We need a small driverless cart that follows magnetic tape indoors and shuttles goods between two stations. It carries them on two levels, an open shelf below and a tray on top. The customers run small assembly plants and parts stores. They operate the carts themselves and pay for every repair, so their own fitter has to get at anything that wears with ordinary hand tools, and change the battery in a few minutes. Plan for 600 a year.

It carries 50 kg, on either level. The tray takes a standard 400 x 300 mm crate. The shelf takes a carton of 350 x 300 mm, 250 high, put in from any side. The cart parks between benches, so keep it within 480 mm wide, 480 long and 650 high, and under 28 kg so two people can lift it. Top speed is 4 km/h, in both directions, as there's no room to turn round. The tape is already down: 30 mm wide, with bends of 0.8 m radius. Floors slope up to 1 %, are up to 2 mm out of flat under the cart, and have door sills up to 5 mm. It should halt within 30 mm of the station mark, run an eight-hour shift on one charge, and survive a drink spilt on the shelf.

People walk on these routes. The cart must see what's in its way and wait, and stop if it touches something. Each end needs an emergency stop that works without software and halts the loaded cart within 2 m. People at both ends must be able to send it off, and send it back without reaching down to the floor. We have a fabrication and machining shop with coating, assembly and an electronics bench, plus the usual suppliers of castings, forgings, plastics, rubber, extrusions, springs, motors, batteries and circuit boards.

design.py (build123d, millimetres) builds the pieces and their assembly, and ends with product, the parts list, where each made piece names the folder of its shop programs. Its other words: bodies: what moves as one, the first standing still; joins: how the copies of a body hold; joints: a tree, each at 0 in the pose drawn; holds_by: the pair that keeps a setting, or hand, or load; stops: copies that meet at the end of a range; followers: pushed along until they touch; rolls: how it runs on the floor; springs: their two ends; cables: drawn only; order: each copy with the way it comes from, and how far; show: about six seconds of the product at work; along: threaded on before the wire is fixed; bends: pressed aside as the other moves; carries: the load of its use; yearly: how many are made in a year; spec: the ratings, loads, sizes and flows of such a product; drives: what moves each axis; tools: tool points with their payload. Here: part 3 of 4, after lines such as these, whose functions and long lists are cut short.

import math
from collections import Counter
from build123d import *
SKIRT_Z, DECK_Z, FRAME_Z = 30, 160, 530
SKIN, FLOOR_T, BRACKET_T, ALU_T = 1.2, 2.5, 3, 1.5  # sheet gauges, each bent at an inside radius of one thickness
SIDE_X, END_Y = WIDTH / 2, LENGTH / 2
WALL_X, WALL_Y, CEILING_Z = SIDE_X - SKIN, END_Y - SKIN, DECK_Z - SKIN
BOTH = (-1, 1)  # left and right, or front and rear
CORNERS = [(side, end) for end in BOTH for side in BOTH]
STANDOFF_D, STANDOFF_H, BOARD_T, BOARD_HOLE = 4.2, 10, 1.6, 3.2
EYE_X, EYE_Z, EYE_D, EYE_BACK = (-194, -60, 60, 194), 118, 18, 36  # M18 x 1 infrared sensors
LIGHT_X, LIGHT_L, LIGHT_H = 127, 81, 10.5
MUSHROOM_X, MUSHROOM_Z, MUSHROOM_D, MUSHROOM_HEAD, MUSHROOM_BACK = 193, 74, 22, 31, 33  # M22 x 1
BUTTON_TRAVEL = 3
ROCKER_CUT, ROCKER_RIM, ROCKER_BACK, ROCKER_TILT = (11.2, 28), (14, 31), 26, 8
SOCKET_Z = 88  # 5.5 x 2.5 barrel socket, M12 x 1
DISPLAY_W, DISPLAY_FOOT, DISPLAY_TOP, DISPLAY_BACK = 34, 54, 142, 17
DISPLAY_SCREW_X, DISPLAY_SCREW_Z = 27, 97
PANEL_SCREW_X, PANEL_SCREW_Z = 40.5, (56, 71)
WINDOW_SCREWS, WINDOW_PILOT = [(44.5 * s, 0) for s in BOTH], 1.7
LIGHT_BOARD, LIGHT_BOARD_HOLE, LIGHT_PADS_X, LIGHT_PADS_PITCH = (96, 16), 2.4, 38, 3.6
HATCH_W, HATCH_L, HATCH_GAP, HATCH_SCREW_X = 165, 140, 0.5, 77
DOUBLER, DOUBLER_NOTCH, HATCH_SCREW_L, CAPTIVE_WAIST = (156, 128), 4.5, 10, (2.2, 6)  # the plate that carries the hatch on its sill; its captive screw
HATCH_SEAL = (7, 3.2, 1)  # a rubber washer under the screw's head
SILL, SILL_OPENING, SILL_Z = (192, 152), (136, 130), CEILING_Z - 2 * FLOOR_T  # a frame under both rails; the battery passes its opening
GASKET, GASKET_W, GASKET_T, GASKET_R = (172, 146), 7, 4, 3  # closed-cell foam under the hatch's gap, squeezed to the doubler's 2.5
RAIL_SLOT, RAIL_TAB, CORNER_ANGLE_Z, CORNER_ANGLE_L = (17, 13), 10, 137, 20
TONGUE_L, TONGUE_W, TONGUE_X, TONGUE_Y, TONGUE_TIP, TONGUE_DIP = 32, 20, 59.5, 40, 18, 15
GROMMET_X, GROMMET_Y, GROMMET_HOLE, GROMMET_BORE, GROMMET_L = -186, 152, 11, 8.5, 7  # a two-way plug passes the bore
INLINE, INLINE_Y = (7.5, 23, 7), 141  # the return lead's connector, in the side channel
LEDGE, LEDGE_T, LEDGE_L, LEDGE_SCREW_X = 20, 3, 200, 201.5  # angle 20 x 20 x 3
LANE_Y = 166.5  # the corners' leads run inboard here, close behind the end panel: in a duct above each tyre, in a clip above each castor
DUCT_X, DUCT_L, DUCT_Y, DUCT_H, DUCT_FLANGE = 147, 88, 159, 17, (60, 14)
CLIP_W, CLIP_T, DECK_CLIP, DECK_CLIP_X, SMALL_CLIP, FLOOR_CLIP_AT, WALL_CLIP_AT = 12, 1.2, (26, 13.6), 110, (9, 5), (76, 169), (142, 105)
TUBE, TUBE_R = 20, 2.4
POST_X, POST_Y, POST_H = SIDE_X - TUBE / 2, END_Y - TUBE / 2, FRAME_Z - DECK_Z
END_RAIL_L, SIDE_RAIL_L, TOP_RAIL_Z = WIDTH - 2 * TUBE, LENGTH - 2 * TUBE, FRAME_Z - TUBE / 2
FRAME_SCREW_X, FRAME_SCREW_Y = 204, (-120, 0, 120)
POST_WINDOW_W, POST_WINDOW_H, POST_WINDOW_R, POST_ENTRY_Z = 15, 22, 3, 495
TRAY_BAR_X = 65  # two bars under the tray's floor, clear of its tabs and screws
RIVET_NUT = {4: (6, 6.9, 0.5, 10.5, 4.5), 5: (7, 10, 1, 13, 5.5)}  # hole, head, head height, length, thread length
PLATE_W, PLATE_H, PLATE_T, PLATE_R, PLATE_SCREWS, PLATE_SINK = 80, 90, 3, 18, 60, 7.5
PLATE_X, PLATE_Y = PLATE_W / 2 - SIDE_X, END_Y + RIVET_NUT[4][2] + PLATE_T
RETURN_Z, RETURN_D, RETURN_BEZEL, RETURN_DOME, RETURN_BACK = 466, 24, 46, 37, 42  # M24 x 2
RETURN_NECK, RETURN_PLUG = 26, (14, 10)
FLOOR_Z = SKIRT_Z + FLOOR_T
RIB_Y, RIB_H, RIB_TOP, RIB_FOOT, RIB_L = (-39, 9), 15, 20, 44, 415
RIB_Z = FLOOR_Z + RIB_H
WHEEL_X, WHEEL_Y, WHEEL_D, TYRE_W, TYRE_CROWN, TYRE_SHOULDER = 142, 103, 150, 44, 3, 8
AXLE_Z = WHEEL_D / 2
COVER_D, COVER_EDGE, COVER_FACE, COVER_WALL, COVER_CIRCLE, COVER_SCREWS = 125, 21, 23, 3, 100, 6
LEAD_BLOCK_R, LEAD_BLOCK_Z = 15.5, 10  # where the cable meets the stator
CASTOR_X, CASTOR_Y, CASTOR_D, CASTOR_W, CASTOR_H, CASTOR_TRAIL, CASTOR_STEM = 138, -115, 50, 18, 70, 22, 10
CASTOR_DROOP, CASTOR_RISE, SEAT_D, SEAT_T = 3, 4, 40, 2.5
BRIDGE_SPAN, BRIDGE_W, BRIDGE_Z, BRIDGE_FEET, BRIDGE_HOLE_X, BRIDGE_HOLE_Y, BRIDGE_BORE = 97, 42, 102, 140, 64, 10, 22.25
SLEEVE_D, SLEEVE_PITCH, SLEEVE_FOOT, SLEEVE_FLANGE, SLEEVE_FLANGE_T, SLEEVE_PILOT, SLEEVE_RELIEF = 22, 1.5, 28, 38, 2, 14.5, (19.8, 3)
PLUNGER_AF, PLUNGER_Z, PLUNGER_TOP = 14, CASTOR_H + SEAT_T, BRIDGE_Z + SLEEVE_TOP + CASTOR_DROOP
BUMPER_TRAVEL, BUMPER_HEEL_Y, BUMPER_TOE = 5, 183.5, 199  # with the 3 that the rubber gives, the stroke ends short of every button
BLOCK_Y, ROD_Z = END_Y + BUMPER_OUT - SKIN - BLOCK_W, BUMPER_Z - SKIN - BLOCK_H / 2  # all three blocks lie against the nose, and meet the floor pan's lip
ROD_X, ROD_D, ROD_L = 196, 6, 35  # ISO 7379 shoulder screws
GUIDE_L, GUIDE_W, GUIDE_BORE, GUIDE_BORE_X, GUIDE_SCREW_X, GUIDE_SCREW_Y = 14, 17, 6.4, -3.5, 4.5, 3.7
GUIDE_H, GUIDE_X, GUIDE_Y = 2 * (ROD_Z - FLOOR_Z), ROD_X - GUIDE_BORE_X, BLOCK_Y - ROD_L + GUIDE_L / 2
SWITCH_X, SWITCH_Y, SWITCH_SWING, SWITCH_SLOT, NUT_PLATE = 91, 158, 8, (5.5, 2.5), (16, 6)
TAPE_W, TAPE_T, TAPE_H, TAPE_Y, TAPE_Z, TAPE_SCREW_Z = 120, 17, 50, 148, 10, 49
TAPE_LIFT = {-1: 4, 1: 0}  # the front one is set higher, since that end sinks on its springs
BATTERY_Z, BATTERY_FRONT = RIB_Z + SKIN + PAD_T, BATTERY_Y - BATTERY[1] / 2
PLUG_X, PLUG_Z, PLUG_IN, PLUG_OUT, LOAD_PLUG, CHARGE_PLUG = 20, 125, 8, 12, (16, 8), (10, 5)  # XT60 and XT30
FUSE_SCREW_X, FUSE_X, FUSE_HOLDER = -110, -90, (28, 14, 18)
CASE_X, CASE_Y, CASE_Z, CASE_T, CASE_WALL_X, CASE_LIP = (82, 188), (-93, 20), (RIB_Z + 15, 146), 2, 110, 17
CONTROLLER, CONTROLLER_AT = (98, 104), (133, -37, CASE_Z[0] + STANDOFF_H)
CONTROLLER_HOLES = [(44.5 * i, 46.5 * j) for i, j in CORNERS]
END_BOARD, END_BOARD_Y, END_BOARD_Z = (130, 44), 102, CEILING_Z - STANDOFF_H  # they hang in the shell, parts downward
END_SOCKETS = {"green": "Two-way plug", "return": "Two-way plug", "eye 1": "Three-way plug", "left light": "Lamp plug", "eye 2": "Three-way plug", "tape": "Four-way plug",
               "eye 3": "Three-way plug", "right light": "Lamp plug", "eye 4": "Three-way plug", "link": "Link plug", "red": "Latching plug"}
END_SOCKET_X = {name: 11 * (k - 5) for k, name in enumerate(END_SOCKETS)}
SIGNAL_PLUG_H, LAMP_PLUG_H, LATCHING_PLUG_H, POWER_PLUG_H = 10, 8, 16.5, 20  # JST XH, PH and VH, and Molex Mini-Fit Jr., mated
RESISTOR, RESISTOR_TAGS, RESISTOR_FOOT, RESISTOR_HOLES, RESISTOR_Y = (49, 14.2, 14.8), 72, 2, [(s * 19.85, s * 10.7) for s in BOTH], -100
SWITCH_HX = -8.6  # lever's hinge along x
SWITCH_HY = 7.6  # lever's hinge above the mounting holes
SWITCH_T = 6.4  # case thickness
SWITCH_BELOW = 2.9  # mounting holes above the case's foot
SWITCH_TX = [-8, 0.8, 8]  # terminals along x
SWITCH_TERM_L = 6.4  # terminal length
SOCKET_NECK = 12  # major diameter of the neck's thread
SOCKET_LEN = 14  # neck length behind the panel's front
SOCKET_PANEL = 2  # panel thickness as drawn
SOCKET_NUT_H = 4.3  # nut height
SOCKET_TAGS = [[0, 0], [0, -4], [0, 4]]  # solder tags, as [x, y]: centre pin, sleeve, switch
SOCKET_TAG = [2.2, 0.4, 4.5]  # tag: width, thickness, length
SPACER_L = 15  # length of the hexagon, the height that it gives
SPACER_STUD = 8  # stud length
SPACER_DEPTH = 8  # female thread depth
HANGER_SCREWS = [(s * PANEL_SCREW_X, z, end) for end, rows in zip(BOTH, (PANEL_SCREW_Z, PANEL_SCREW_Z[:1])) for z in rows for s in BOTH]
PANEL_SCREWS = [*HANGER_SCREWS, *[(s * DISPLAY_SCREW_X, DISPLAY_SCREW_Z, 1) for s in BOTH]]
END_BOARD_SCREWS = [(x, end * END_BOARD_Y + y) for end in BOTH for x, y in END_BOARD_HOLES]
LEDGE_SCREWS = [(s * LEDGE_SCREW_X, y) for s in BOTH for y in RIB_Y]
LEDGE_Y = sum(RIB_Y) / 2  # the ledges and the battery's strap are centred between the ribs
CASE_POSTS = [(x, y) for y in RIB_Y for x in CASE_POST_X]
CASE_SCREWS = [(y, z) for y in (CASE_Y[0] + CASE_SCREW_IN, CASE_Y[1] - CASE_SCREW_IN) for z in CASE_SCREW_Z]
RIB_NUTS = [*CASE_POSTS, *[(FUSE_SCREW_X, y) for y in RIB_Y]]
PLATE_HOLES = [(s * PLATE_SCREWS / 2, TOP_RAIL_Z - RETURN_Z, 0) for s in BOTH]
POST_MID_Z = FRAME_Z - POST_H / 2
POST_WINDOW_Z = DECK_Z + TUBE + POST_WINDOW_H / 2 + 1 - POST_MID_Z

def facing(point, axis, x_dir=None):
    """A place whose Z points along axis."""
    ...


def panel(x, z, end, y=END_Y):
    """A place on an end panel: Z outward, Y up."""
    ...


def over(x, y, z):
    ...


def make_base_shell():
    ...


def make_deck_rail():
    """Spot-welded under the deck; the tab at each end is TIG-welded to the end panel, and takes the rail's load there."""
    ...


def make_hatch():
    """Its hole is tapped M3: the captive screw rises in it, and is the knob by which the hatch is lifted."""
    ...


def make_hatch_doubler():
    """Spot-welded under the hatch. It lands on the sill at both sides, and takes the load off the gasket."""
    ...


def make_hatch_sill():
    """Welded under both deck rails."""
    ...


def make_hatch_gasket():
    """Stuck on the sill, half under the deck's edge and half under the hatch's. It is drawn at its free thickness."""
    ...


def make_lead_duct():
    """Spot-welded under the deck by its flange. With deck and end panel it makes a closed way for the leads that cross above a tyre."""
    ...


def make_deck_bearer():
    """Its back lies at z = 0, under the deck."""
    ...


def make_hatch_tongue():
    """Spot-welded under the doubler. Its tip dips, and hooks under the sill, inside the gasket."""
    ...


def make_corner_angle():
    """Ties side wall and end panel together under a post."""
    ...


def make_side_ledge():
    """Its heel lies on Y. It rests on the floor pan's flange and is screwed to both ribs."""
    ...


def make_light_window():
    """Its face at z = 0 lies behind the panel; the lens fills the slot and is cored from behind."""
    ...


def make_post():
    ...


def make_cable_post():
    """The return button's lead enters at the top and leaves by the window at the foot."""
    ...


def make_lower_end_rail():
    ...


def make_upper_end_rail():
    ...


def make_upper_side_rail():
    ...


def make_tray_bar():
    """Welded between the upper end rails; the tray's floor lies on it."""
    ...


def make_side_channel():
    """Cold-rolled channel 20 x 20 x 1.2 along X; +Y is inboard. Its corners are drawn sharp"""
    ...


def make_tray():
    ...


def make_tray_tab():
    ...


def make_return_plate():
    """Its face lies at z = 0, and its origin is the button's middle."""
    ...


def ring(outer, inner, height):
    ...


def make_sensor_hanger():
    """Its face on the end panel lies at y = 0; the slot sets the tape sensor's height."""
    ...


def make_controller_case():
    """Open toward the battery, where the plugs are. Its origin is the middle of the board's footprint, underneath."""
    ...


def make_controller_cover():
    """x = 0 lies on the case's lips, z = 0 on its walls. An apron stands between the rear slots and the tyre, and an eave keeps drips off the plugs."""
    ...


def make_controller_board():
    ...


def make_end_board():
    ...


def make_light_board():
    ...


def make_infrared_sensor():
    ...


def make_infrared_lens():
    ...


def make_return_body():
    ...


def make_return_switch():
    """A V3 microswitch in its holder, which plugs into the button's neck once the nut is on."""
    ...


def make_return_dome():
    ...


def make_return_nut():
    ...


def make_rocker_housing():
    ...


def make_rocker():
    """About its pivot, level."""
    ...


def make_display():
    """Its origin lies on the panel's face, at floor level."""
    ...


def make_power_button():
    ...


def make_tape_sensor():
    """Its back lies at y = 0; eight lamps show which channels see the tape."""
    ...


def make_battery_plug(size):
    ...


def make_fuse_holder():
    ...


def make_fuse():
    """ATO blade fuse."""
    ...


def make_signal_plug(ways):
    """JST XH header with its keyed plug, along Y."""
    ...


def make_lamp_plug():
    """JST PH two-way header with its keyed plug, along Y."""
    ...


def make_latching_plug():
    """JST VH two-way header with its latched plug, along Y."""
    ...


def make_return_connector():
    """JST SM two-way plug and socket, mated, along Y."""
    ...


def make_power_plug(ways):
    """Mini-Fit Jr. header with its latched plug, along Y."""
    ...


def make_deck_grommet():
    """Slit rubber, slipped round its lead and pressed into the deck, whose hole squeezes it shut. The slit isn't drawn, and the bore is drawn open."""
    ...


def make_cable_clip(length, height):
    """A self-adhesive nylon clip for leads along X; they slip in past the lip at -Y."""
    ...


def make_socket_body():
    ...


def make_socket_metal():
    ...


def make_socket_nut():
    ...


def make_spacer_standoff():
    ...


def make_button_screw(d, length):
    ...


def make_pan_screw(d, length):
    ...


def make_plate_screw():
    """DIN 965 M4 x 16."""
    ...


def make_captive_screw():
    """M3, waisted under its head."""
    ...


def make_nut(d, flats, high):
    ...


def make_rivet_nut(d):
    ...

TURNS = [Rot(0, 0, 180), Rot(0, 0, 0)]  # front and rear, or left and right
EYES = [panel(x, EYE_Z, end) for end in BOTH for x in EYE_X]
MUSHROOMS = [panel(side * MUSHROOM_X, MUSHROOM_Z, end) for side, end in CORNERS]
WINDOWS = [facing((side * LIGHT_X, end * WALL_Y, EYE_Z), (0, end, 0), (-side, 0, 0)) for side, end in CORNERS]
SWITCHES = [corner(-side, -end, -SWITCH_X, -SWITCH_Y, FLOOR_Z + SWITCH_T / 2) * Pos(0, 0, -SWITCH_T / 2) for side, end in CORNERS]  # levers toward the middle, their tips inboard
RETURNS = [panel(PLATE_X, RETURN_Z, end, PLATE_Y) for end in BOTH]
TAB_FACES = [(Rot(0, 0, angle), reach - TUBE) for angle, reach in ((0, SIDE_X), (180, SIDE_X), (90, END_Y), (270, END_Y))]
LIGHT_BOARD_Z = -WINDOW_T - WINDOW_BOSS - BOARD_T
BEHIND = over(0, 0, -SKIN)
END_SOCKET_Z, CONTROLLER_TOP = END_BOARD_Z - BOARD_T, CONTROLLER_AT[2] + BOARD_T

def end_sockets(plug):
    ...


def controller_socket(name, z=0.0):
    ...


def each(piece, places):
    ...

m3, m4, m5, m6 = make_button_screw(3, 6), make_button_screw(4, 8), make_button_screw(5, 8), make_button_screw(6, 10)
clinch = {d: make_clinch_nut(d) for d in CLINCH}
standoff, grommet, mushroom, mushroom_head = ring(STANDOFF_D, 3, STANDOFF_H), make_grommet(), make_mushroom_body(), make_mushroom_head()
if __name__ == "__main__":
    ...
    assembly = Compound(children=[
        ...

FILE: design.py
        panel(PLUG_X, PLUG_Z, -1, -BATTERY_FRONT) * make_battery_plug(CHARGE_PLUG),  # Charge plug-1
        *each(make_fuse_holder(), [Pos(FUSE_X, y, RIB_Z) for y in RIB_Y]),  # Fuse holder
        Pos(FUSE_X, RIB_Y[0], RIB_Z + FUSE_HOLDER[2]) * make_fuse(),  # Main fuse-1
        Pos(FUSE_X, RIB_Y[1], RIB_Z + FUSE_HOLDER[2]) * make_fuse(),  # Charge fuse-1
        *each(m4, [Pos(FUSE_SCREW_X, y, RIB_Z + 2.5) for y in RIB_Y]),  # Holder screw
        *each(make_spacer_standoff(), [Pos(x, y, RIB_Z) for x, y in CASE_POSTS]),  # Case post
        Pos(*CONTROLLER_AT[:2], CASE_Z[0]) * make_controller_case(),  # Controller case-1
        *each(standoff, [Pos(CONTROLLER_AT[0] + x, CONTROLLER_AT[1] + y, CASE_Z[0]) for x, y in CONTROLLER_HOLES]),  # Case standoff
        *each(clinch[3], [facing((CASE_X[1] - CASE_T, y, z), (-1, 0, 0)) for y, z in CASE_SCREWS]),  # Case nut
        *each(m4, [Pos(x, y, CASE_Z[0] + CASE_T) for x, y in CASE_POSTS]),  # Post screw
        Pos(CONTROLLER_AT) * make_controller_board(),  # Controller board-1
        *each(m3, [Pos(CONTROLLER_AT) * Pos(x, y, BOARD_T) for x, y in CONTROLLER_HOLES]),  # Controller screw
        *each(make_power_plug(8), [Pos(controller_socket(name)) for name in ("left motor", "right motor")]),  # Motor plug
        Pos(controller_socket("power")) * make_power_plug(4),  # Power plug-1
        Pos(CASE_X[1], sum(CASE_Y) / 2, CASE_Z[1]) * make_controller_cover(),  # Controller cover-1
        *each(m3, [facing((CASE_X[1] + ALU_T, y, z), (1, 0, 0)) for y, z in CASE_SCREWS]),  # Case screw
        *each(make_deck_bearer(), [Pos(0, end * END_BOARD_Y, CEILING_Z) for end in BOTH]),  # Deck bearer
        *each(standoff, [over(x, y, CEILING_Z) for x, y in END_BOARD_SCREWS]),  # Bearer standoff
        *each(make_end_board(), [over(0, end * END_BOARD_Y, END_BOARD_Z) for end in BOTH]),  # End board
        *each(m3, [over(x, y, END_SOCKET_Z) for x, y in END_BOARD_SCREWS]),  # End board screw
        *each(make_signal_plug(2), [*end_sockets("Two-way plug"), Pos(controller_socket("front bumper")), Pos(controller_socket("rear bumper"))]),  # Two-way plug
        *each(make_signal_plug(3), end_sockets("Three-way plug")),  # Three-way plug
        *each(make_signal_plug(4), [*end_sockets("Four-way plug"), Pos(controller_socket("display"))]),  # Four-way plug
        *each(make_signal_plug(10), [*end_sockets("Link plug"), Pos(controller_socket("front link")), Pos(controller_socket("rear link"))]),  # Link plug
        *each(make_lamp_plug(), end_sockets("Lamp plug")),  # Lamp plug
        *each(make_latching_plug(), [*end_sockets("Latching plug"), Pos(controller_socket("brake"))]),  # Latching plug
        Pos() * make_base_shell(),  # Base shell-1
        *each(make_deck_rail(), [turn * Pos(0, 0, CEILING_Z) for turn in TURNS]),  # Deck rail
        Pos(0, 0, SILL_Z) * make_hatch_sill(),  # Hatch sill-1
        over(HATCH_SCREW_X, 0, SILL_Z) * clinch[3],  # Hatch nut-1
        Pos(0, 0, CEILING_Z - (FLOOR_T + GASKET_T) / 2) * make_hatch_gasket(),  # Hatch gasket-1
        *each(make_lead_duct(), [Pos(s * DUCT_X, DUCT_Y, CEILING_Z) for s in BOTH]),  # Lead duct
        *each(make_side_ledge(), [Pos(s * WALL_X, LEDGE_Y, RIB_Z) * turn for s, turn in zip(BOTH, TURNS[::-1])]),  # Side ledge
        *each(make_corner_angle(), [Pos(side * WALL_X, end * WALL_Y, CORNER_ANGLE_Z) * Rot(0, 0, angle) for (side, end), angle in zip(CORNERS, (0, 90, 270, 180))]),  # Corner angle
        *each(clinch[5], [Pos(x, y, RIB_Z + LEDGE_T) for x, y in LEDGE_SCREWS]),  # Ledge nut
        *each(make_cable_clip(*DECK_CLIP), [over(s * DECK_CLIP_X, -LANE_Y, CEILING_Z) for s in BOTH]),  # Deck clip
        *each(make_cable_clip(*SMALL_CLIP), [facing((side * WALL_X, end * WALL_CLIP_AT[0], WALL_CLIP_AT[1]), (-side, 0, 0), (0, 0, 1)) for side, end in CORNERS]),  # Wall clip
        *each(m5, [over(x, y, RIB_Z - SKIN) for x, y in LEDGE_SCREWS]),  # Ledge screw
        *each(clinch[5], [over(s * FRAME_SCREW_X, y, CEILING_Z) for s in BOTH for y in FRAME_SCREW_Y]),  # Deck nut
        *each(make_deck_grommet(), [Pos(GROMMET_X, end * GROMMET_Y, DECK_Z) for end in BOTH]),  # Deck grommet
        Pos(0, 0, CEILING_Z) * make_hatch(),  # Hatch-1
        *each(make_hatch_tongue(), [Pos(-TONGUE_X, s * TONGUE_Y, CEILING_Z - FLOOR_T - SKIN) for s in BOTH]),  # Hatch tongue
        Pos(0, 0, CEILING_Z - FLOOR_T) * make_hatch_doubler(),  # Hatch doubler-1
        Pos(HATCH_SCREW_X, 0, DECK_Z) * ring(*HATCH_SEAL),  # Hatch seal-1
        Pos(HATCH_SCREW_X, 0, DECK_Z + HATCH_SEAL[2]) * make_captive_screw(),  # Hatch screw-1
        *each(make_light_window(), WINDOWS),  # Light window
        *each(make_light_board(), [p * Pos(0, 0, LIGHT_BOARD_Z) for p in WINDOWS]),  # Light board
        *each(make_pan_screw(2.2, 6.5), [p * over(x, y, LIGHT_BOARD_Z) for p in WINDOWS for x, y in WINDOW_SCREWS]),  # Light screw
        *each(make_infrared_sensor(), EYES),  # Infrared sensor
        *each(make_infrared_lens(), EYES),  # Infrared lens
        *each(make_nut(EYE_D, 24, 4), [p * BEHIND for p in EYES]),  # Sensor nut
        *each(mushroom, MUSHROOMS[0::2]),  # Start button
        *each(mushroom_head, MUSHROOMS[0::2]),  # Start button head
        *each(mushroom, MUSHROOMS[1::2]),  # Stop button
        *each(mushroom_head, MUSHROOMS[1::2]),  # Stop button head
        *each(make_nut(MUSHROOM_D, 25, 3), [p * BEHIND for p in MUSHROOMS]),  # Button nut
        panel(0, EYE_Z, -1) * make_rocker_housing(),  # Main switch-1
        panel(0, EYE_Z, -1) * Pos(0, 0, 1.1) * Rot(-ROCKER_TILT, 0, 0) * make_rocker(),  # Main switch rocker-1
        panel(0, SOCKET_Z, -1) * make_socket_body(),  # Charging socket-1
        panel(0, SOCKET_Z, -1) * make_socket_metal(),  # Socket contacts-1
        panel(0, SOCKET_Z, -1) * Pos(0, 0, SOCKET_PANEL - SKIN) * make_socket_nut(),  # Socket nut-1
        panel(0, 0, 1) * make_display(),  # Display-1
        panel(0, DISPLAY_FOOT + DISPLAY_W / 2, 1) * make_power_button(),  # Power button-1

        *each(make_tape_sensor(), [turn * Pos(0, TAPE_Y, TAPE_Z + TAPE_LIFT[end]) for end, turn in zip(BOTH, TURNS)]),  # Tape sensor
        *each(make_sensor_hanger(), [turn * Pos(s * PANEL_SCREW_X, WALL_Y, 0) for turn in TURNS for s in BOTH]),  # Sensor hanger
        *each(clinch[3], [panel(x, z, end, WALL_Y - ALU_T) * over(0, 0, 0) for x, z, end in HANGER_SCREWS]),  # Hanger nut
        *each(m3, [turn * facing((s * PANEL_SCREW_X, TAPE_Y - ALU_T, TAPE_SCREW_Z + TAPE_LIFT[end]), (0, -1, 0)) for end, turn in zip(BOTH, TURNS) for s in BOTH]),  # Tape sensor screw
        *each(m3, [panel(*p) for p in PANEL_SCREWS]),  # Panel screw
        *each(make_post(), [Pos(POST_X, end * POST_Y, POST_MID_Z) for end in BOTH]),  # Post
        *each(make_cable_post(), [Pos(-POST_X, end * POST_Y, POST_MID_Z) * turn for end, turn in zip(BOTH, TURNS)]),  # Cable post
        *each(make_lower_end_rail(), [facing((0, end * POST_Y, DECK_Z + TUBE / 2), (1, 0, 0)) for end in BOTH]),  # Lower end rail
        *each(make_upper_end_rail(), [facing((0, end * POST_Y, TOP_RAIL_Z), (1, 0, 0), (0, 0, -end)) for end in BOTH]),  # Upper end rail
        *each(make_upper_side_rail(), [turn * facing((POST_X, 0, TOP_RAIL_Z), (0, 1, 0), (0, 0, 1)) for turn in TURNS]),  # Upper side rail
        *each(make_tray_bar(), [facing((s * TRAY_BAR_X, 0, TOP_RAIL_Z), (0, -1, 0)) for s in BOTH]),  # Tray bar
        *each(make_side_channel(), [turn * Pos(POST_X, 0, DECK_Z) * Rot(0, 0, 90) for turn in TURNS]),  # Side channel
        *each(make_button_screw(5, 6), [Pos(s * FRAME_SCREW_X, y, DECK_Z + SKIN) for s in BOTH for y in FRAME_SCREW_Y]),  # Frame screw
        *each(grommet, [facing((-POST_X, end * (END_Y - TUBE), POST_ENTRY_Z), (0, -end, 0)) for end in BOTH]),  # Post grommet
        *each(make_rivet_nut(4), [panel(PLATE_X + s * PLATE_SCREWS / 2, TOP_RAIL_Z, end) for s, end in CORNERS]),  # Plate nut
        *each(make_rivet_nut(5), [turn * facing((face, 0, TOP_RAIL_Z), (-1, 0, 0)) for turn, face in TAB_FACES]),  # Tray nut
        Pos(0, 0, FRAME_Z) * make_tray(),  # Tray-1
        *each(make_tray_tab(), [turn * Pos(face - RIVET_NUT[5][2], 0, FRAME_Z) for turn, face in TAB_FACES]),  # Tray tab
        *each(make_pan_screw(5, 16), [turn * facing((face - RIVET_NUT[5][2] - SKIN, 0, TOP_RAIL_Z), (-1, 0, 0)) for turn, face in TAB_FACES]),  # Tray screw
        *each(make_return_plate(), RETURNS),  # Return plate
        *each(make_plate_screw(), [p * Pos(hole) for p in RETURNS for hole in PLATE_HOLES]),  # Plate screw
        *each(make_return_body(), RETURNS),  # Return button
        *each(make_return_dome(), RETURNS),  # Return button dome
        *each(make_return_switch(), RETURNS),  # Return switch
        *each(make_return_nut(), [p * over(0, 0, -PLATE_T) for p in RETURNS]),  # Return button nut
        *each(make_return_connector(), [Pos(-POST_X, end * INLINE_Y, DECK_Z + SKIN) for end in BOTH]),  # Return connector
    ])


def of(piece, *numbers):
    return [f"{piece}-{n}" for n in numbers]


def first(piece, count):
    return of(piece, *range(1, count + 1))


def share(piece, k, count):
    """The copies of the k-th wheel, end or corner, if each has count of them."""
    return of(piece, *range(count * (k - 1) + 1, count * k + 1))


def made(name, material, finish):
    return {name: {"folder": name.lower().replace(" ", "_"), "material": material, "finish": finish}}


def unit(bought, material, finish, grams, *threads, **more):
    return {"bought": bought, "material": material, "finish": finish, "grams": grams, **({"threads": list(threads)} if threads else {}), **more}


def thread(male, d, pitch, z0, z1, x=0, y=0):
    return {"male": male, "d": d, "pitch": pitch, "from": [x, y, z0], "to": [x, y, z1]}


def joined(how, pieces, to):
    return [[a, b, how] for a, b in zip(pieces, to if isinstance(to, list) else [to] * len(pieces))]


def put(pieces, way=None, travel=30, **more):
    return {"put": [pieces] if isinstance(pieces, str) else pieces, **({"from": list(way), "travel": travel} if way else {}), **more}


def group(name, *steps):
    return {"group": name, "steps": list(steps)}


def lead(d, colour, *corners):
    """A cable along straight runs, bent at each corner to a radius of 3.3 diameters."""
    points = [Vector(c) for c in corners]
    ways = [(b - a).normalized() for a, b in zip(points, points[1:])]
    through = [(points[0], ways[0])]
    for point, before, after in zip(points[1:], ways, ways[1:]):
        turn = math.radians(before.get_angle(after))
        back, rise = 3.3 * d * math.tan(turn / 2), 3.3 * d * (1 / math.cos(turn / 2) - 1)
        through += [(point - before * back, before), (point + (after - before).normalized() * rise, (before + after).normalized()), (point + after * back, after)]
    through.append((points[-1], ways[-1]))
    return {"d": d, "finish": f"{colour} plastic", "through": [["chassis", [round(v, 2) for v in p], [round(v, 3) for v in w]] for p, w in through]}


def end_loom(end):
    """The leads from one end's sensors, lights and buttons to its end board, all within the shell except the return button's, which first comes down inside its post. Those from the corners rise by the side wall, and run inboard under the deck in a duct or a clip."""
    def run(d, colour, *corners):
        return lead(d, colour, *[(u, end * v, z) for u, v, z in corners])

    def to_board(d, colour, socket, *corners, drop=None, pin=0, plug=SIGNAL_PLUG_H):
        x, (last, y, z) = END_SOCKET_X[socket], corners[-1]
        way = [*corners, *[(x, y, z)] * (last != x), *[(x, y, drop)] * bool(drop)]
        return run(d, colour, *way, (x, END_BOARD_Y + pin, drop or z), (x, END_BOARD_Y + pin, END_SOCKET_Z - plug))

    eye, button, lamp, lane = END_Y - EYE_BACK, END_Y - MUSHROOM_BACK, WALL_Y + LIGHT_BOARD_Z, 150
    wall, clip_y = WALL_X - SMALL_CLIP[1] / 2, WALL_CLIP_AT[0]
    return_y, window_z, inline_z = PLATE_Y - RETURN_BACK, POST_MID_Z + POST_WINDOW_Z, DECK_Z + 5.5
    inner_end, outer_end = (INLINE_Y + s * INLINE[1] / 2 for s in BOTH)
    leads = [
        to_board(4, "black", "tape", (0, TAPE_Y + TAPE_T / 2, TAPE_Z + TAPE_H + TAPE_LIFT[end]), (0, TAPE_Y + TAPE_T / 2, 78)),
        run(2, "black", (PLATE_X, return_y, RETURN_Z + 14), (PLATE_X, return_y, POST_ENTRY_Z), (-POST_X, return_y, POST_ENTRY_Z), (-POST_X, POST_Y + 2, POST_ENTRY_Z), (-POST_X, POST_Y + 2, window_z),
            (-POST_X - 3, GROMMET_Y, window_z), (-POST_X - 3, INLINE_Y - 4, inline_z + 14), (-POST_X, inner_end - 9, inline_z + 14), (-POST_X, inner_end - 9, inline_z), (-POST_X, inner_end, inline_z)),
        to_board(2, "#b4b8e0", "return", (-POST_X, outer_end, inline_z), (-POST_X, outer_end + 8, inline_z), (2 - POST_X, outer_end + 8, window_z - 4), (GROMMET_X, GROMMET_Y, window_z - 4), (GROMMET_X, GROMMET_Y, lane - 7),
                 (-200, GROMMET_Y, lane - 7), (-200, LANE_Y + 4, lane - 1), drop=110),
    ]
    for s, side, colour, plug, outer, inner in ((-1, "left", "green", SIGNAL_PLUG_H, "eye 1", "eye 2"), (1, "right", "red", LATCHING_PLUG_H, "eye 4", "eye 3")):
        far, near, pads = s * EYE_X[3], s * EYE_X[2], s * (LIGHT_X - LIGHT_PADS_X)
        leads += [
            to_board(3, "black", outer, (far, eye, EYE_Z), (far, eye - 13, EYE_Z), (s * 203, eye - 13, lane), (s * 203, LANE_Y - 3.5, lane), drop=110),
            to_board(3, "black", inner, (near, eye, EYE_Z), (near, eye - 20, EYE_Z)),
            *[to_board(1.3, core, f"{side} light", (pads, lamp, z), (pads, eye + 4, z), (s * 80, eye - 8, z), (s * 80, eye - 24, z - 8), pin=way, plug=LAMP_PLUG_H)
              for core, way, z in (("red", 1, EYE_Z + LIGHT_PADS_PITCH / 2), ("black", -1, EYE_Z - LIGHT_PADS_PITCH / 2))],
            to_board(2.4, "grey", colour, (s * MUSHROOM_X, button, MUSHROOM_Z), (s * MUSHROOM_X, clip_y, MUSHROOM_Z), (s * wall, clip_y, MUSHROOM_Z + 10), (s * wall, clip_y, EYE_Z), (s * 208, clip_y, lane + 4),
                     (s * 208, LANE_Y, lane + 4), (s * 90, LANE_Y, lane + 4), (s * 70, clip_y, lane + 4), drop=110, plug=plug),
        ]
    return leads


def bumper_loom(end, socket, *corners):
    """One end's two switches in series, and their lead to the controller. Both leads run inboard from the tags, away from the tyres, and through a clip."""
    common, closing, y, z = SWITCH_X - SWITCH_TX[0], SWITCH_X - SWITCH_TX[1], SWITCH_Y + SWITCH_BELOW + SWITCH_TERM_L + 1, FLOOR_Z + 2.5
    across = [(common, y, z), (common - 6, y + 2.4, z)]
    inward = [(closing, y, z), (65, y, z), (65, 69.5 + 4.5 * end, z)]
    return [lead(2, "grey", *[(u, end * v, w) for u, v, w in (*[(-p[0], *p[1:]) for p in across], *reversed(across))]),
            lead(2, "grey", *[(u, end * v, w) for u, v, w in inward], *corners, (*controller_socket(socket)[:2], corners[-1][2]), controller_socket(socket, SIGNAL_PLUG_H))]


def link_lead(end, socket, *corners):
    """From an end board to the controller, with a service loop across the bay."""
    x = END_SOCKET_X["link"]
    loop = [(x, END_BOARD_Y, END_SOCKET_Z - SIGNAL_PLUG_H), (x, END_BOARD_Y, 60), (-x, 122, 60), (-x, 84, 60), (60, 84, 60), (60, 84, 106)]
    return lead(5, "grey", *[(u, end * v, z) for u, v, z in loop], *corners, (*controller_socket(socket)[:2], 106), controller_socket(socket, SIGNAL_PLUG_H))


def brake_lead(s, *corners):
    x, y, z = controller_socket("brake", LATCHING_PLUG_H)
    return lead(2, "black", (s * RESISTOR_TAGS / 2, RESISTOR_Y, RESISTOR_Z), (s * 50, RESISTOR_Y, RESISTOR_Z), *corners, (76, y + 2 * s - 8, 101), (x, y + 2 * s, 101), (x, y + 2 * s, z))


def motor_lead(s, socket, *corners):
    x = s * (WHEEL_X - LEAD_BLOCK_Z)
    return lead(4.6, "black", (x, WHEEL_Y, AXLE_Z + LEAD_BLOCK_R), (x, WHEEL_Y, AXLE_Z), (s * 74, WHEEL_Y, AXLE_Z), *corners, controller_socket(socket, POWER_PLUG_H))


def wheel_steps(k, s):
    inward, outward = (-s, 0, 0), (s, 0, 0)
    sides = ((2 * k - 1, outward), (2 * k, inward))
    return group(
        f"wheel {k}", put(f"Axle-{k}"), put(f"Stator carrier-{k}", inward, 70), put([f"Stator stack-{k}", f"Stator windings-{k}", f"Hall board-{k}"], inward, 70),
        *[group(f"cover {n}", put(f"Wheel cover-{n}"), put([f"Bearing inner ring-{n}", f"Bearing outer ring-{n}"], [-v for v in way])) for n, way in sides],  # pressed home by the outer ring
        put(f"@cover {2 * k - 1}", outward, 40),
        group(f"tyre {k}", put(f"Tyre ring-{k}"), put(f"Tyre-{k}", in_place="poured")),
        group(f"rotor {k}", put(f"Wheel rim-{k}"), put(f"Magnet ring-{k}", inward, 40), put(f"@tyre {k}", inward, 50)),
        put(f"@rotor {k}", inward, 80), put(f"@cover {2 * k}", inward, 40),
        *[step for n, way in sides for step in (put(share("Cover screw", n, COVER_SCREWS), way, 20), put(f"Axle collar-{n}", way, 20), put(f"Wheel bracket-{n}", way, 20), put(f"Axle nut-{n}", way, 15))],
    )


def castor_steps(k):
    return [
        group(f"bridge {k}", put(f"Castor bridge-{k}"), put(f"Bridge cap-{k}", ABOVE), put(f"Castor sleeve-{k}", BELOW), put(f"Sleeve nut-{k}", ABOVE)),
        put(f"@bridge {k}", ABOVE), put(share("Bridge screw", k, 4), ABOVE, 15),
        group(f"castor {k}", put([f"Castor head-{k}", f"Castor fork-{k}", f"Castor wheel-{k}"]), put(f"Spring seat-{k}", ABOVE), put(f"Castor plunger-{k}", ABOVE), put(f"Castor buffer-{k}", ABOVE, 65), put(f"Castor spring-{k}", ABOVE, 65)),
        put(f"@castor {k}", BELOW, 100), put(f"Stop washer-{k}", ABOVE), put(f"Stop screw-{k}", ABOVE),
    ]


def bumper_steps(k, end):
    inward = (0, -end, 0)
    return [
        group(f"bumper {k}", put(f"Bumper-{k}"), put(share("Bumper cap", k, 2), inward), put([*share("Bumper block", k, 2), f"Bumper stop-{k}"], inward), put(share("Bumper screw", k, 3), ABOVE, 15),
              put(f"Bumper strip-{k}", (0, end, 0), 10), put(f"Strip cap-{2 * k - 1}", (-end, 0, 0), 10), put(f"Strip cap-{2 * k}", (end, 0, 0), 10),
              put(share("Bumper spring", k, 2), inward), put(share("Bumper guide", k, 2), inward), put(share("Guide rod", k, 2), inward, 55)),
        put(f"@bumper {k}", ABOVE), put(share("Guide screw", k, 4), ABOVE, 20),
        *[put([f"Bumper switch-{n}", f"Switch terminals-{n}", f"Switch lever-{n}"], path=[[6 * side, 0, 0], [0, 0, 30]]) for n, side in zip((2 * k - 1, 2 * k), BOTH)],
        put(share("Nut plate", k, 2), ABOVE), put(share("Switch screw", k, 4), BELOW, 15),
    ]


def panel_steps(k, end):
    inward, outward = (0, -end, 0), (0, end, 0)
    return [
        put(share("Light window", k, 2), inward, 15), put(share("Light board", k, 2), inward, 15), put(share("Light screw", k, 4), inward, 10),
        *[put([f"Infrared sensor-{n}", f"Infrared lens-{n}"], outward, 45) for n in range(4 * k - 3, 4 * k + 1)], put(share("Sensor nut", k, 4), path=[[0, -end * EYE_BACK, 0], [0, 0, -110]]),
        *[put([f"{button}-{k}", f"{button} head-{k}"], outward, 40) for button in ("Start button", "Stop button")], put(share("Button nut", k, 2), path=[[0, -end * MUSHROOM_BACK, 0], [0, 0, -65]]),
        group(f"tape sensor {k}", put(f"Tape sensor-{k}"),
              *[step for n in (2 * k - 1, 2 * k) for step in (group(f"hanger {n}", put(f"Sensor hanger-{n}"), put([nut for nut, hanger in HANGER_NUTS.items() if hanger == n], inward, 5)), put(f"@hanger {n}", ABOVE, 45))],
              put(share("Tape sensor screw", k, 2), inward, 10)),
        put(f"@tape sensor {k}", BELOW, 60), put([f"Panel screw-{n}" for n, p in enumerate(PANEL_SCREWS, 1) if p[2] == end], outward, 10),
        group(f"end board {k}", put(f"End board-{k}"), put(END_PLUGS[k - 1], BELOW)), put(f"@end board {k}", BELOW, 130), put(share("End board screw", k, 4), BELOW, 130),
    ]


ABOVE, BELOW, INWARDS = (0, 0, 1), (0, 0, -1), ((-1, 0, 0), (1, 0, 0), (0, -1, 0), (0, 1, 0))
SIDES, ENDS = list(zip((1, 2), BOTH, ("left", "right"))), list(zip((1, 2), BOTH, ("front", "rear")))
PAINT, STEEL, PLATE, STRONG, ALU, SHEET_ALU = "#53555c paint", "steel DC01", "mild steel S235", "structural steel S355", "aluminium 6061-T6", "aluminium 5052-H32"
MOTOR = "frameless outer-rotor motor 92 x 22, 27 slots, 30 poles, 24 V, 2.5 N m, Hall sensors"
CASTOR = "stem castor 50 x 18, 70 high, 22 trail, M10 x 15, 40 kg"
SWITCH = "subminiature microswitch with long lever, 20 x 10, 5 A, solder"
EYE = "infrared time-of-flight distance sensor, M18 x 1, 0.05 to 2 m as 0.5 to 4.5 V, 5 degree beam, 5 V 25 mA"
START, STOP = "mushroom push button 22 mm, green, momentary, NO, 24 V 3 A", "mushroom push button 22 mm, red, latching, NC, 24 V 3 A"
RETURN = "dome push button 46 mm, green, with plug-in microswitch, NO, 24 V 3 A"
ROCKER = "rocker switch 31 x 14, cut-out 28 x 11, 1-pole, 24 V 16 A"
DISPLAY = "scooter display 34 x 88 with power button, Bluetooth and brass inserts, 5 V 60 mA"
CHARGER = "DC barrel socket, panel 5.5 x 2.5, M12, 24 V 5 A"
HANGER_NUTS = {f"Hanger nut-{n}": (2 if end > 0 else 0) + (2 if x * end > 0 else 1) for n, (x, z, end) in enumerate(HANGER_SCREWS, 1)}
RIB_OF_NUT = [RIB_Y.index(y) + 1 for x, y in RIB_NUTS]
END_PLUGS = [[copy for plug, count in Counter(END_SOCKETS.values()).items() for copy in share(plug, k, count)] for k in (1, 2)]
CONTROLLER_PLUGS = ["Motor plug-1", "Motor plug-2", "Power plug-1", "Four-way plug-3", "Link plug-3", "Link plug-4", "Two-way plug-5", "Two-way plug-6", "Latching plug-3"]
BUTTONS = [(f"{name} {button.lower()}", f"{button}-{k}", f"{button} {part}-{k}", place, end) for k, end, name in ENDS
           for button, part, place in (("Start button", "head", MUSHROOMS[2 * k - 2]), ("Stop button", "head", MUSHROOMS[2 * k - 1]), ("Return button", "dome", RETURNS[k - 1]))]
HATCH_LIFT = 1.5
PLUG_Y, TAB_Y = BATTERY_FRONT - PLUG_OUT, ROCKER_BACK - END_Y
POWER_X, POWER_Y, POWER_Z = controller_socket("power", POWER_PLUG_H)
FUSE_Y, CHARGE_FUSE_Y, FUSE_Z = *[y - FUSE_HOLDER[1] / 2 for y in RIB_Y], RIB_Z + FUSE_HOLDER[2] / 2
RESISTOR_Z = FLOOR_Z + RESISTOR[2] / 2
TAG_Y, SLEEVE_TAG_Z = SOCKET_LEN + SOCKET_TAG[2] - END_Y, SOCKET_Z + SOCKET_TAGS[1][1]

product = {
    "name": "Two-tier tape-guided delivery cart, 50 kg",
    "yearly": 600,
    "pieces": {
        **{k: v for name in ("Base shell", "Deck bearer", "Hatch", "Hatch tongue", "Cross rib", "Bumper", "Bumper cap", "Tray", "Tray tab", "Battery cradle", "Lead duct") for k, v in made(name, STEEL, PAINT).items()},
        **{k: v for name in ("Side ledge", "Corner angle", "Side channel", "Post", "Cable post", "Lower end rail", "Upper end rail", "Upper side rail", "Tray bar") for k, v in made(name, PLATE, PAINT).items()},
        **made("Floor pan", STRONG, PAINT), **made("Deck rail", STRONG, PAINT), **made("Hatch doubler", STRONG, PAINT), **made("Wheel bracket", STRONG, "zinc steel"), **made("Castor bridge", STRONG, "zinc steel"),
        **made("Hatch sill", STRONG, PAINT), **made("Bridge cap", STRONG, "zinc steel"), **made("Nut plate", STEEL, "zinc steel"), **made("Castor buffer", "rubber NBR", "black rubber"), **made("Hatch gasket", "foam", "black foam"),
        **made("Return plate", SHEET_ALU, PAINT), **made("Sensor hanger", SHEET_ALU, "aluminium"), **made("Controller case", SHEET_ALU, "aluminium"), **made("Controller cover", SHEET_ALU, "aluminium"),
        **made("Axle", "steel C45", "blackened steel"), **made("Stator carrier", ALU, "aluminium"), **made("Wheel rim", ALU, "aluminium"), **made("Tyre ring", ALU, "aluminium"),
        **made("Wheel cover", "aluminium A380", "#2b2b2d paint"), **made("Tyre", "rubber NR", "black rubber"),
        **made("Axle collar", "free-cutting steel 11SMnPb30", "blackened steel"), **made("Castor sleeve", "brass C360", "brass"), **made("Castor plunger", "free-cutting steel 11SMnPb30", "zinc steel"),
        **made("Castor spring", "spring steel", "blackened steel"), **made("Bumper spring", "spring steel", "blackened steel"),
        **made("Bumper strip", "rubber EPDM", "#4c4e54 rubber"), **made("Strip cap", "rubber EPDM", "#4c4e54 rubber"),
        **made("Bumper block", ALU, "aluminium"), **made("Bumper stop", ALU, "aluminium"), **made("Bumper guide", "acetal (POM)", "black plastic"),
        **made("Battery pad", "foam", "black foam"), **made("Light window", "PC", "#d9dce6 plastic"),
        **made("Controller board", "FR4", "green"), **made("End board", "FR4", "green"), **made("Light board", "FR4", "white"),
        "Stator stack": unit(MOTOR, "laminated silicon steel", "steel", 330), "Stator windings": unit(MOTOR, "copper", "copper", 230),
        "Hall board": unit(MOTOR, "glass-epoxy board", "green", 4), "Magnet ring": unit(MOTOR, "steel ring with neodymium magnets", "nickel", 295),
        "Bearing inner ring": {"bought": "BEARING 6002"}, "Bearing outer ring": {"bought": "BEARING 6002"},
        "Castor head": unit(CASTOR, "zinc steel", "zinc steel", 37, thread(True, CASTOR_STEM, 1.5, 0, 15)), "Castor fork": unit(CASTOR, "zinc steel", "zinc steel", 57), "Castor wheel": unit(CASTOR, "rubber", "#303032 rubber", 32),
        "Bumper switch": unit(SWITCH, "pbt", "black plastic", 1.3), "Switch lever": unit(SWITCH, "stainless steel 301", "stainless steel", 0.15), "Switch terminals": unit(SWITCH, "brass", "silver-plated", 0.28),
        "Battery": unit("LiFePO4 battery pack 7S 22.4 V 13.8 Ah with protection board, thermistor and webbing handle", "cells in pvc wrap", "#2a5cae plastic", 2400),
        "Battery strap": unit("hook-and-loop strap 25 x 600", "nylon webbing", "black fabric", 15, flexible=True),
        "Load plug": unit("XT60 plug, 30 A", "pa6", "yellow plastic", 4), "Charge plug": unit("XT30 plug, 15 A", "pa6", "yellow plastic", 1.5),
        "Fuse holder": unit("blade fuse holder with lug and 6.3 mm tabs, 32 V 30 A", "pa6", "black plastic", 12),
        "Main fuse": unit("ATO blade fuse 32 V 15 A", "pa6", "blue plastic", 1.5), "Charge fuse": unit("ATO blade fuse 32 V 7.5 A", "pa6", "brown plastic", 1.5),
        "Deck clip": unit("self-adhesive cable clip 26 x 12 x 14, nylon", "pa66", "white plastic", 1.2),
        **{name: unit("self-adhesive cable clip 9 x 12 x 5, nylon", "pa66", "white plastic", 0.4) for name in ("Floor clip", "Wall clip")},
        # each header and its plug are drawn as one piece
        "Motor plug": unit("Mini-Fit Jr. 8-way header with plug, 9 A a pin", "pa6 with tinned brass pins", "white plastic", 5), "Power plug": unit("Mini-Fit Jr. 4-way header with plug, 9 A a pin", "pa6 with tinned brass pins", "white plastic", 3),
        **{name: unit(f"JST XH {ways}-way header with plug, 3 A", "pa6 with tinned brass pins", "white plastic", 0.25 * ways) for name, ways in (("Two-way plug", 2), ("Three-way plug", 3), ("Four-way plug", 4), ("Link plug", 10))},
        "Lamp plug": unit("JST PH 2-way header with plug, 2 A", "pa6 with tinned brass pins", "white plastic", 0.3), "Latching plug": unit("JST VH 2-way header with plug, 10 A", "pa6 with tinned brass pins", "white plastic", 1.2),
        "Return connector": unit("JST SM 2-way in-line plug and socket, 3 A", "pa6 with tinned brass pins", "white plastic", 1),
        "Brake resistor": unit("aluminium-clad wirewound resistor 2.7 ohm, rated 50 W", "aluminium", "#b89a4a paint", 32),
        "Infrared sensor": unit(EYE, "abs", "#19171b plastic", 18, thread(True, EYE_D, 1, 1 - EYE_BACK, 0)), "Infrared lens": unit(EYE, "pc", "#45102c plastic", 1),
        "Sensor nut": unit("panel nut M18 x 1", "abs", "black plastic", 1.2, thread(False, EYE_D, 1, 0, 4)),
        **{name: unit(bought, "aluminium", "aluminium", 22, thread(True, MUSHROOM_D, 1, -25, 0)) for name, bought in (("Start button", START), ("Stop button", STOP))},
        "Start button head": unit(START, "aluminium", "#12b04a paint", 12), "Stop button head": unit(STOP, "aluminium", "#c01c24 paint", 12),
        "Button nut": unit("panel nut M22 x 1", "brass", "nickel", 4, thread(False, MUSHROOM_D, 1, 0, 3)),
        "Return button": unit(RETURN, "pc", "black plastic", 20, thread(True, RETURN_D, 2, -RETURN_NECK, 0)), "Return button dome": unit(RETURN, "pc", "#08a832 plastic", 6),
        "Return switch": unit(RETURN, "pa66", "black plastic", 9),
        "Return button nut": unit("ribbed panel nut M24 x 2", "abs", "black plastic", 2.5, thread(False, RETURN_D, 2, 0, 8)),
        "Main switch": unit(ROCKER, "pa66", "black plastic", 6), "Main switch rocker": unit(ROCKER, "pc", "#b01820 plastic", 1.5),
        "Charging socket": unit(CHARGER, "pa6, glass-filled", "black plastic", 2.01, thread(True, SOCKET_NECK, 1, -SOCKET_LEN, 0)), "Socket contacts": unit(CHARGER, "brass, nickel-plated", "nickel", 0.55),
        "Socket nut": unit(CHARGER, "brass, nickel-plated", "nickel", 2.07, thread(False, SOCKET_NECK, 1, -SOCKET_PANEL - SOCKET_NUT_H, -SOCKET_PANEL)),
        "Display": unit(DISPLAY, "pc", "#0c0c12 plastic", 55, *[thread(False, 3, 0.5, -SKIN, -SKIN - 7, s * DISPLAY_SCREW_X, DISPLAY_SCREW_Z) for s in BOTH]), "Power button": unit(DISPLAY, "pc", "#2c2c32 plastic", 0.5),
        "Tape sensor": unit("magnetic tape sensor, 8 channels, reads both poles, 120 x 17 x 50, brass inserts, serial, 5 V 60 mA", "potted pc", "#8c3038 plastic", 130,
                            *[{"male": False, "d": 3, "pitch": 0.5, "from": [s * PANEL_SCREW_X, 0, TAPE_SCREW_Z - TAPE_Z], "to": [s * PANEL_SCREW_X, 8, TAPE_SCREW_Z - TAPE_Z]} for s in BOTH]),
        "Deck grommet": unit("slit rubber grommet for an 11 mm hole in 1.2 mm sheet and a 2 mm lead", "rubber", "black rubber", 0.9),
        "Post grommet": unit("nylon snap bushing for an 11 mm hole, bore 8.5", "pa66", "black plastic", 0.4),
        **{name: {"bought": "ISO7380 M3x6", "finish": "zinc steel"} for name in ("Controller screw", "Case screw", "End board screw", "Resistor screw", "Tape sensor screw", "Panel screw")},
        "Bumper screw": unit("ultra-low-head cross screw M3 x 6, head 6 x 0.8", "steel", "zinc steel", 0.45, thread(True, 3, 0.5, 0, -6)),
        "Hatch seal": unit("rubber sealing washer M3, 7 x 1", "rubber", "black rubber", 0.04),
        "Hatch screw": unit("captive button-head screw M3 x 10, waist 2.2 x 6", "steel", "zinc steel", 0.5, thread(True, 3, 0.5, -CAPTIVE_WAIST[1], -HATCH_SCREW_L)),
        **{name: {"bought": "ISO7380 M4x8"} for name in ("Holder screw", "Post screw")},
        **{name: {"bought": "ISO7380 M5x8"} for name in ("Bridge screw", "Ledge screw")}, "Frame screw": {"bought": "ISO7380 M5x6"},
        **{name: {"bought": "ISO7380 M6x10"} for name in ("Bracket screw", "Stop screw")},
        "Guide screw": {"bought": "ISO7380 M3x16"}, "Switch screw": {"bought": "ISO7045 M2x12"}, "Tray screw": {"bought": "ISO7045 M5x16"}, "Cover screw": {"bought": "ISO7045 M4x12", "finish": "blackened steel"},
        "Plate screw": unit("countersunk cross-head screw M4 x 16, DIN 965", "steel", "blackened steel", 1.5, thread(True, 4, 0.7, -2.2, -16)),
        "Guide rod": unit("shoulder screw 6 x 35, M5, ISO 7379, 12.9", "steel", "blackened steel", 11, thread(True, 5, 0.8, -ROD_L, -ROD_L - 9.5)),
        **{name: {"bought": f"CLINCH M{d}"} for name, d in (("Case nut", 3), ("Hatch nut", 3), ("Hanger nut", 3), ("Guide nut", 3), ("Rib nut", 4), ("Bridge nut", 5), ("Ledge nut", 5), ("Deck nut", 5), ("Bracket nut", 6))},
        "Bearer standoff": {"bought": "STANDOFF M3x10"}, "Case standoff": {"bought": "STANDOFF M3x10"}, "Light screw": {"bought": "TAPPING 2.2x6.5"}, "Axle nut": {"bought": "ISO4032 M12x1.25"},
        "Sleeve nut": unit("thin nut M22 x 1.5", "zinc steel", "zinc steel", 25, thread(False, SLEEVE_D, SLEEVE_PITCH, 0, 8)),
        "Spring seat": unit("large or penny washer M10, 40 x 2.5, zinc steel", "zinc steel", "zinc steel", 23), "Stop washer": unit("large or penny washer M6, 20 x 1.5, zinc steel", "zinc steel", "zinc steel", 3.3),
        "Case post": unit("male-female hexagon standoff M4 x 15 + 8, 7 across flats, brass", "brass", "brass", 5.41, thread(True, 4, 0.7, -1.05, -SPACER_STUD), thread(False, 4, 0.7, SPACER_L, SPACER_L - SPACER_DEPTH)),
        "Plate nut": unit("rivet nut M4 x 10.5, thin head, for a 6 mm hole, steel", "zinc steel", "zinc steel", 1.1, thread(False, 4, 0.7, -5.5, -10)),
        "Tray nut": unit("rivet nut M5 x 13, 10 mm flange, for a 7 mm hole, steel", "zinc steel", "zinc steel", 2, thread(False, 5, 0.8, -6.5, -12)),
    },
    "bodies": {
        "chassis": ["Floor pan-1"],
        **{f"{name} wheel": [f"Tyre-{k}", f"Tyre ring-{k}", f"Wheel rim-{k}", f"Magnet ring-{k}", *share("Wheel cover", k, 2), *share("Bearing outer ring", k, 2), *share("Cover screw", k, 2 * COVER_SCREWS)] for k, s, name in SIDES},
        **{f"{name} plunger": [f"{piece}-{k}" for piece in ("Castor plunger", "Castor head", "Spring seat", "Castor buffer", "Stop washer", "Stop screw")] for k, s, name in SIDES},
        **{f"{name} castor fork": [f"Castor fork-{k}"] for k, s, name in SIDES},
        **{f"{name} castor wheel": [f"Castor wheel-{k}"] for k, s, name in SIDES},
        **{f"{name} bumper": [f"Bumper-{k}", *share("Bumper cap", k, 2), f"Bumper strip-{k}", *share("Strip cap", k, 2), f"Bumper stop-{k}", *share("Bumper block", k, 2), *share("Guide rod", k, 2), *share("Bumper screw", k, 3)] for k, end, name in ENDS},
        **{name: [cap] for name, body, cap, place, end in BUTTONS},
        "rocker": ["Main switch rocker-1"],
        **{f"switch lever {n}": [f"Switch lever-{n}"] for n in (1, 2, 3, 4)},
    },
    "joins": [
        # spot welds
        *joined("weld", first("Cross rib", 2), "Floor pan-1"), *joined("weld", [*first("Deck rail", 2), *first("Deck bearer", 2), *first("Corner angle", 4), *first("Side ledge", 2), *first("Lead duct", 2)], "Base shell-1"),
        *joined("weld", first("Cross rib", 2), "Battery cradle-1"), *joined("weld", [*first("Hatch tongue", 2), "Hatch-1"], "Hatch doubler-1"), *joined("weld", first("Tray tab", 4), "Tray-1"),
        # TIG fillet welds
        *joined("weld", first("Deck rail", 2), "Hatch sill-1"), *joined("weld", first("Bridge cap", 2), first("Castor bridge", 2)),
        # TIG welds, ground flush
        *joined("weld", first("Bumper cap", 4), of("Bumper", 1, 1, 2, 2)),
        *[[f"{rail}-{k}", f"{post}-{k}", "weld"] for k in (1, 2) for rail in ("Lower end rail", "Upper end rail") for post in ("Post", "Cable post")],
        *[[f"{rail}-{k}", f"{post}-{n}", "weld"] for k, post in ((1, "Cable post"), (2, "Post")) for rail in ("Side channel", "Upper side rail") for n in (1, 2)],
        *[[f"Tray bar-{n}", f"Upper end rail-{k}", "weld"] for k in (1, 2) for n in (1, 2)],
        # self-clinching nuts and standoffs
        *joined("press", first("Rib nut", len(RIB_NUTS)), of("Cross rib", *RIB_OF_NUT)), *joined("press", [*first("Bracket nut", 8), *first("Bridge nut", 8), *first("Guide nut", 8)], "Floor pan-1"),
        *[join for k in (1, 2) for join in joined("press", share("Bearer standoff", k, 4), f"Deck bearer-{k}")],
        *joined("press", [*first("Case standoff", 4), *first("Case nut", 4)], "Controller case-1"), *joined("press", first("Deck nut", 6), "Base shell-1"), ["Hatch nut-1", "Hatch sill-1", "press"],
        *joined("press", list(HANGER_NUTS), of("Sensor hanger", *HANGER_NUTS.values())), *joined("press", first("Ledge nut", 4), of("Side ledge", 1, 1, 2, 2)),
        # rivet nuts, which bulge behind the tube's wall when they are set; drawn straight
        *joined("crimp", first("Plate nut", 4), ["Cable post-1", "Upper end rail-1", "Cable post-2", "Upper end rail-2"]), *joined("crimp", first("Tray nut", 4), [*of("Upper side rail", 2, 1), *of("Upper end rail", 2, 1)]),
        # the carrier is pressed on a knurl, the glue is epoxy for 120 C, and the tyre is vulcanised on
        *joined("press", first("Stator carrier", 2), first("Axle", 2)), *joined("glue", first("Stator stack", 2), first("Stator carrier", 2)), *joined("glue", first("Magnet ring", 2), first("Wheel rim", 2)),
        *joined("overmould", first("Tyre", 2), first("Tyre ring", 2)),
        # the tyre's ring has no join of its own: it sits on the rim, clamped between both covers by their screws
        *joined("press", first("Bearing outer ring", 4), first("Wheel cover", 4)),
        # the headers are soldered; the plugs on them pull off
        *joined("solder", END_PLUGS[0], "End board-1"), *joined("solder", END_PLUGS[1], "End board-2"), *joined("solder", CONTROLLER_PLUGS, "Controller board-1"),
        # acrylic adhesive tape, whose thickness is left out
        *joined("glue", [*first("Light window", 4), *first("Deck clip", 2), *first("Wall clip", 4)], "Base shell-1"), *joined("glue", first("Floor clip", 4), "Floor pan-1"), ["Battery pad-1", "Battery cradle-1", "glue"], ["Hatch gasket-1", "Hatch sill-1", "glue"],
        *joined("glue", first("Bumper strip", 2), first("Bumper", 2)), *joined("glue", first("Strip cap", 4), first("Bumper cap", 4)),
        *joined("rests", first("Return connector", 2), "Side channel-1"),
        # the strap closes with hook and loop; plugs and fuses are held by their sprung contacts and pull out by hand
        *joined("tie", ["Battery strap-1"] * 2, ["Battery-1", "Battery cradle-1"]),
        *joined("press", ["Load plug-1", "Charge plug-1"], "Battery-1"), *joined("press", ["Main fuse-1", "Charge fuse-1"], first("Fuse holder", 2)),
        ["Main switch-1", "Base shell-1", "snap"], *joined("snap", first("Deck grommet", 2), "Base shell-1"), *joined("snap", first("Post grommet", 2), first("Cable post", 2)),
    ],
    "joints": [
        *[{"name": f"{name} wheel", "type": "hinge", "on": "chassis", "moves": f"{name} wheel", "at": [s * WHEEL_X, WHEEL_Y, AXLE_Z], "axis": [-1, 0, 0]} for k, s, name in SIDES],
        *[joint for k, s, name in SIDES for joint in (
            {"name": f"{name} castor spring", "type": "slide", "on": "chassis", "moves": f"{name} plunger", "at": [s * CASTOR_X, CASTOR_Y, BRIDGE_Z], "axis": [0, 0, 1], "range": [-CASTOR_DROOP, CASTOR_RISE]},
            {"name": f"{name} castor swivel", "type": "hinge", "on": f"{name} plunger", "moves": f"{name} castor fork", "at": [s * CASTOR_X, CASTOR_Y, CASTOR_H], "axis": [0, 0, 1]},
            {"name": f"{name} castor wheel", "type": "hinge", "on": f"{name} castor fork", "moves": f"{name} castor wheel", "at": [s * CASTOR_X, CASTOR_Y - CASTOR_TRAIL, CASTOR_D / 2], "axis": [-1, 0, 0]})],
        *[{"name": f"{name} bumper", "type": "slide", "on": "chassis", "moves": f"{name} bumper", "at": [0, end * BLOCK_Y, ROD_Z], "axis": [0, -end, 0], "range": [0, BUMPER_TRAVEL]} for k, end, name in ENDS],
        *[{"name": name, "type": "slide", "on": "chassis", "moves": name, "at": list(place.position), "axis": [0, -end, 0], "range": [0, BUTTON_TRAVEL]} for name, body, cap, place, end in BUTTONS],
        *[{"name": f"switch lever {n}", "type": "hinge", "on": "chassis", "moves": f"switch lever {n}", "at": list((place * Pos(SWITCH_HX, SWITCH_HY, SWITCH_T / 2)).position),
           "axis": [0, 0, side * end], "range": [0, SWITCH_SWING]} for n, place, (side, end) in zip((1, 2, 3, 4), SWITCHES, CORNERS)],
        {"name": "main switch", "type": "hinge", "on": "chassis", "moves": "rocker", "at": [0, -END_Y - 1.1, EYE_Z], "axis": [1, 0, 0], "range": [0, 2 * ROCKER_TILT], "holds_by": ["Main switch rocker-1", "Main switch-1"]},
    ],
    "stops": [
        *[{"joint": f"{name} castor spring", "at": at, "between": [f"{piece}-{k}", f"Castor sleeve-{k}"]} for k, s, name in SIDES for at, piece in ((-CASTOR_DROOP, "Stop washer"), (CASTOR_RISE, "Castor buffer"))],
        *[{"joint": f"{name} bumper", "at": at, "between": pair} for k, end, name in ENDS for at, pair in ((0, [f"Guide rod-{2 * k}", f"Bumper guide-{2 * k}"]), (BUMPER_TRAVEL, [f"Bumper stop-{k}", "Floor pan-1"]))],
    ],

    "springs": [
        *[{"copy": f"Castor spring-{k}", "from": [f"{name} plunger", [s * CASTOR_X, CASTOR_Y, PLUNGER_Z]], "to": ["chassis", [s * CASTOR_X, CASTOR_Y, BRIDGE_Z - SLEEVE_FLANGE_T]]} for k, s, name in SIDES],
        *[{"copy": f"Bumper spring-{n}", "from": ["front bumper" if end < 0 else "rear bumper", [side * ROD_X, end * BLOCK_Y, ROD_Z]], "to": ["chassis", [side * ROD_X, end * (GUIDE_Y + GUIDE_L / 2), ROD_Z]]} for n, (side, end) in enumerate(CORNERS, 1)],
    ],
    "bends": [[f"Castor buffer-{k}", f"Castor sleeve-{k}"] for k in (1, 2)],
    "followers": [{"joint": f"switch lever {n}", "between": [f"Switch lever-{n}", f"Bumper-{(n + 1) // 2}"], "toward": 1} for n in (1, 2, 3, 4)],
    # Direct drive, 0.9 N m/A; 850 degrees a second is 4 km/h. With the payload, 0.5 m/s2 up a 1 % slope takes 2.2 N m a wheel.
    # With 50 kg 100 above the tray's floor the cart tips at 2 m/s2, or at 0.8 if the load stands 90 toward the wheels. So the controller ramps at 0.5 m/s2, and keeps the peak for sills below 0.5 km/h.
    # Speed: 1.5 km/h at most, loaded or empty, so that a dead stop at floor level doesn't overturn a cart loaded in the middle (with 50 kg: 6.5 J of the 7.2 J that would).
    # At each start the controller weighs the cart by the current that the ramp takes.
    # Bends and sills: the 0.8 m bend asks 1.6 N m of yaw with 50 kg, of the 8.5 that the wheels give. A patch of south-pole tape 1.2 m to either side of a sill tells the controller where it lies.
    # After a halt with the castors against the sill, the cart first backs off 0.3 m and takes a run.
    # Obstacles: each infrared sensor gives a distance, and the cart goes no faster than lets the ramp halt it 0.25 m short of the nearest; from 1.5 km/h that takes 0.5 m. There it waits and sounds.
    # A sensor that is unplugged stops it too. Loaded and braking, the beams meet the floor beyond their range of 2 m. Only for the last 0.25 m to a station's marker does it go nearer, at 0.5 km/h.
    # From that speed the bumper stops 75 kg in 3.5 of its 5 mm, with the return button's dome still 2 clear of a wall.
    # What meets frame or tray above the beams: the controller drops both relays when the gyroscope reads 2 degrees of pitch, or the wheels take 20 N more than the weighed load needs (the empty cart rears at 37 N).
    # Every such trip, and every opening of the stop loop, latches: return buttons are ignored until a start button has been pressed with the loop closed and the cart at rest.
    # Emergency stop: the brake gives 32 N at 4 km/h, and less as the cart slows. From 1.5 km/h it halts 75 kg in 0.3 m.
    # There is no parking brake: the cart is for floors to 1 %, on which its rolling drag of 2 % holds it.
    "drives": [{"joint": f"{name} wheel", "by": [f"Stator stack-{k}", f"Magnet ring-{k}"], "rated": 2.5, "peak": 6, "speed": 850, "brake": False} for k, s, name in SIDES],
    "rolls": {"along": [0, 1, 0], "wheels": [[f"{name} {wheel}", f"{tyre}-{k}"] for k, s, name in SIDES for wheel, tyre in (("wheel", "Tyre"), ("castor wheel", "Castor wheel"))]},
    "tools": [{"on": "Tray-1", "at": [0, 0, FRAME_Z + SKIN], "payload_kg": 50}],
    "carries": [{"on": ["Tray-1"], "newtons": 490}],
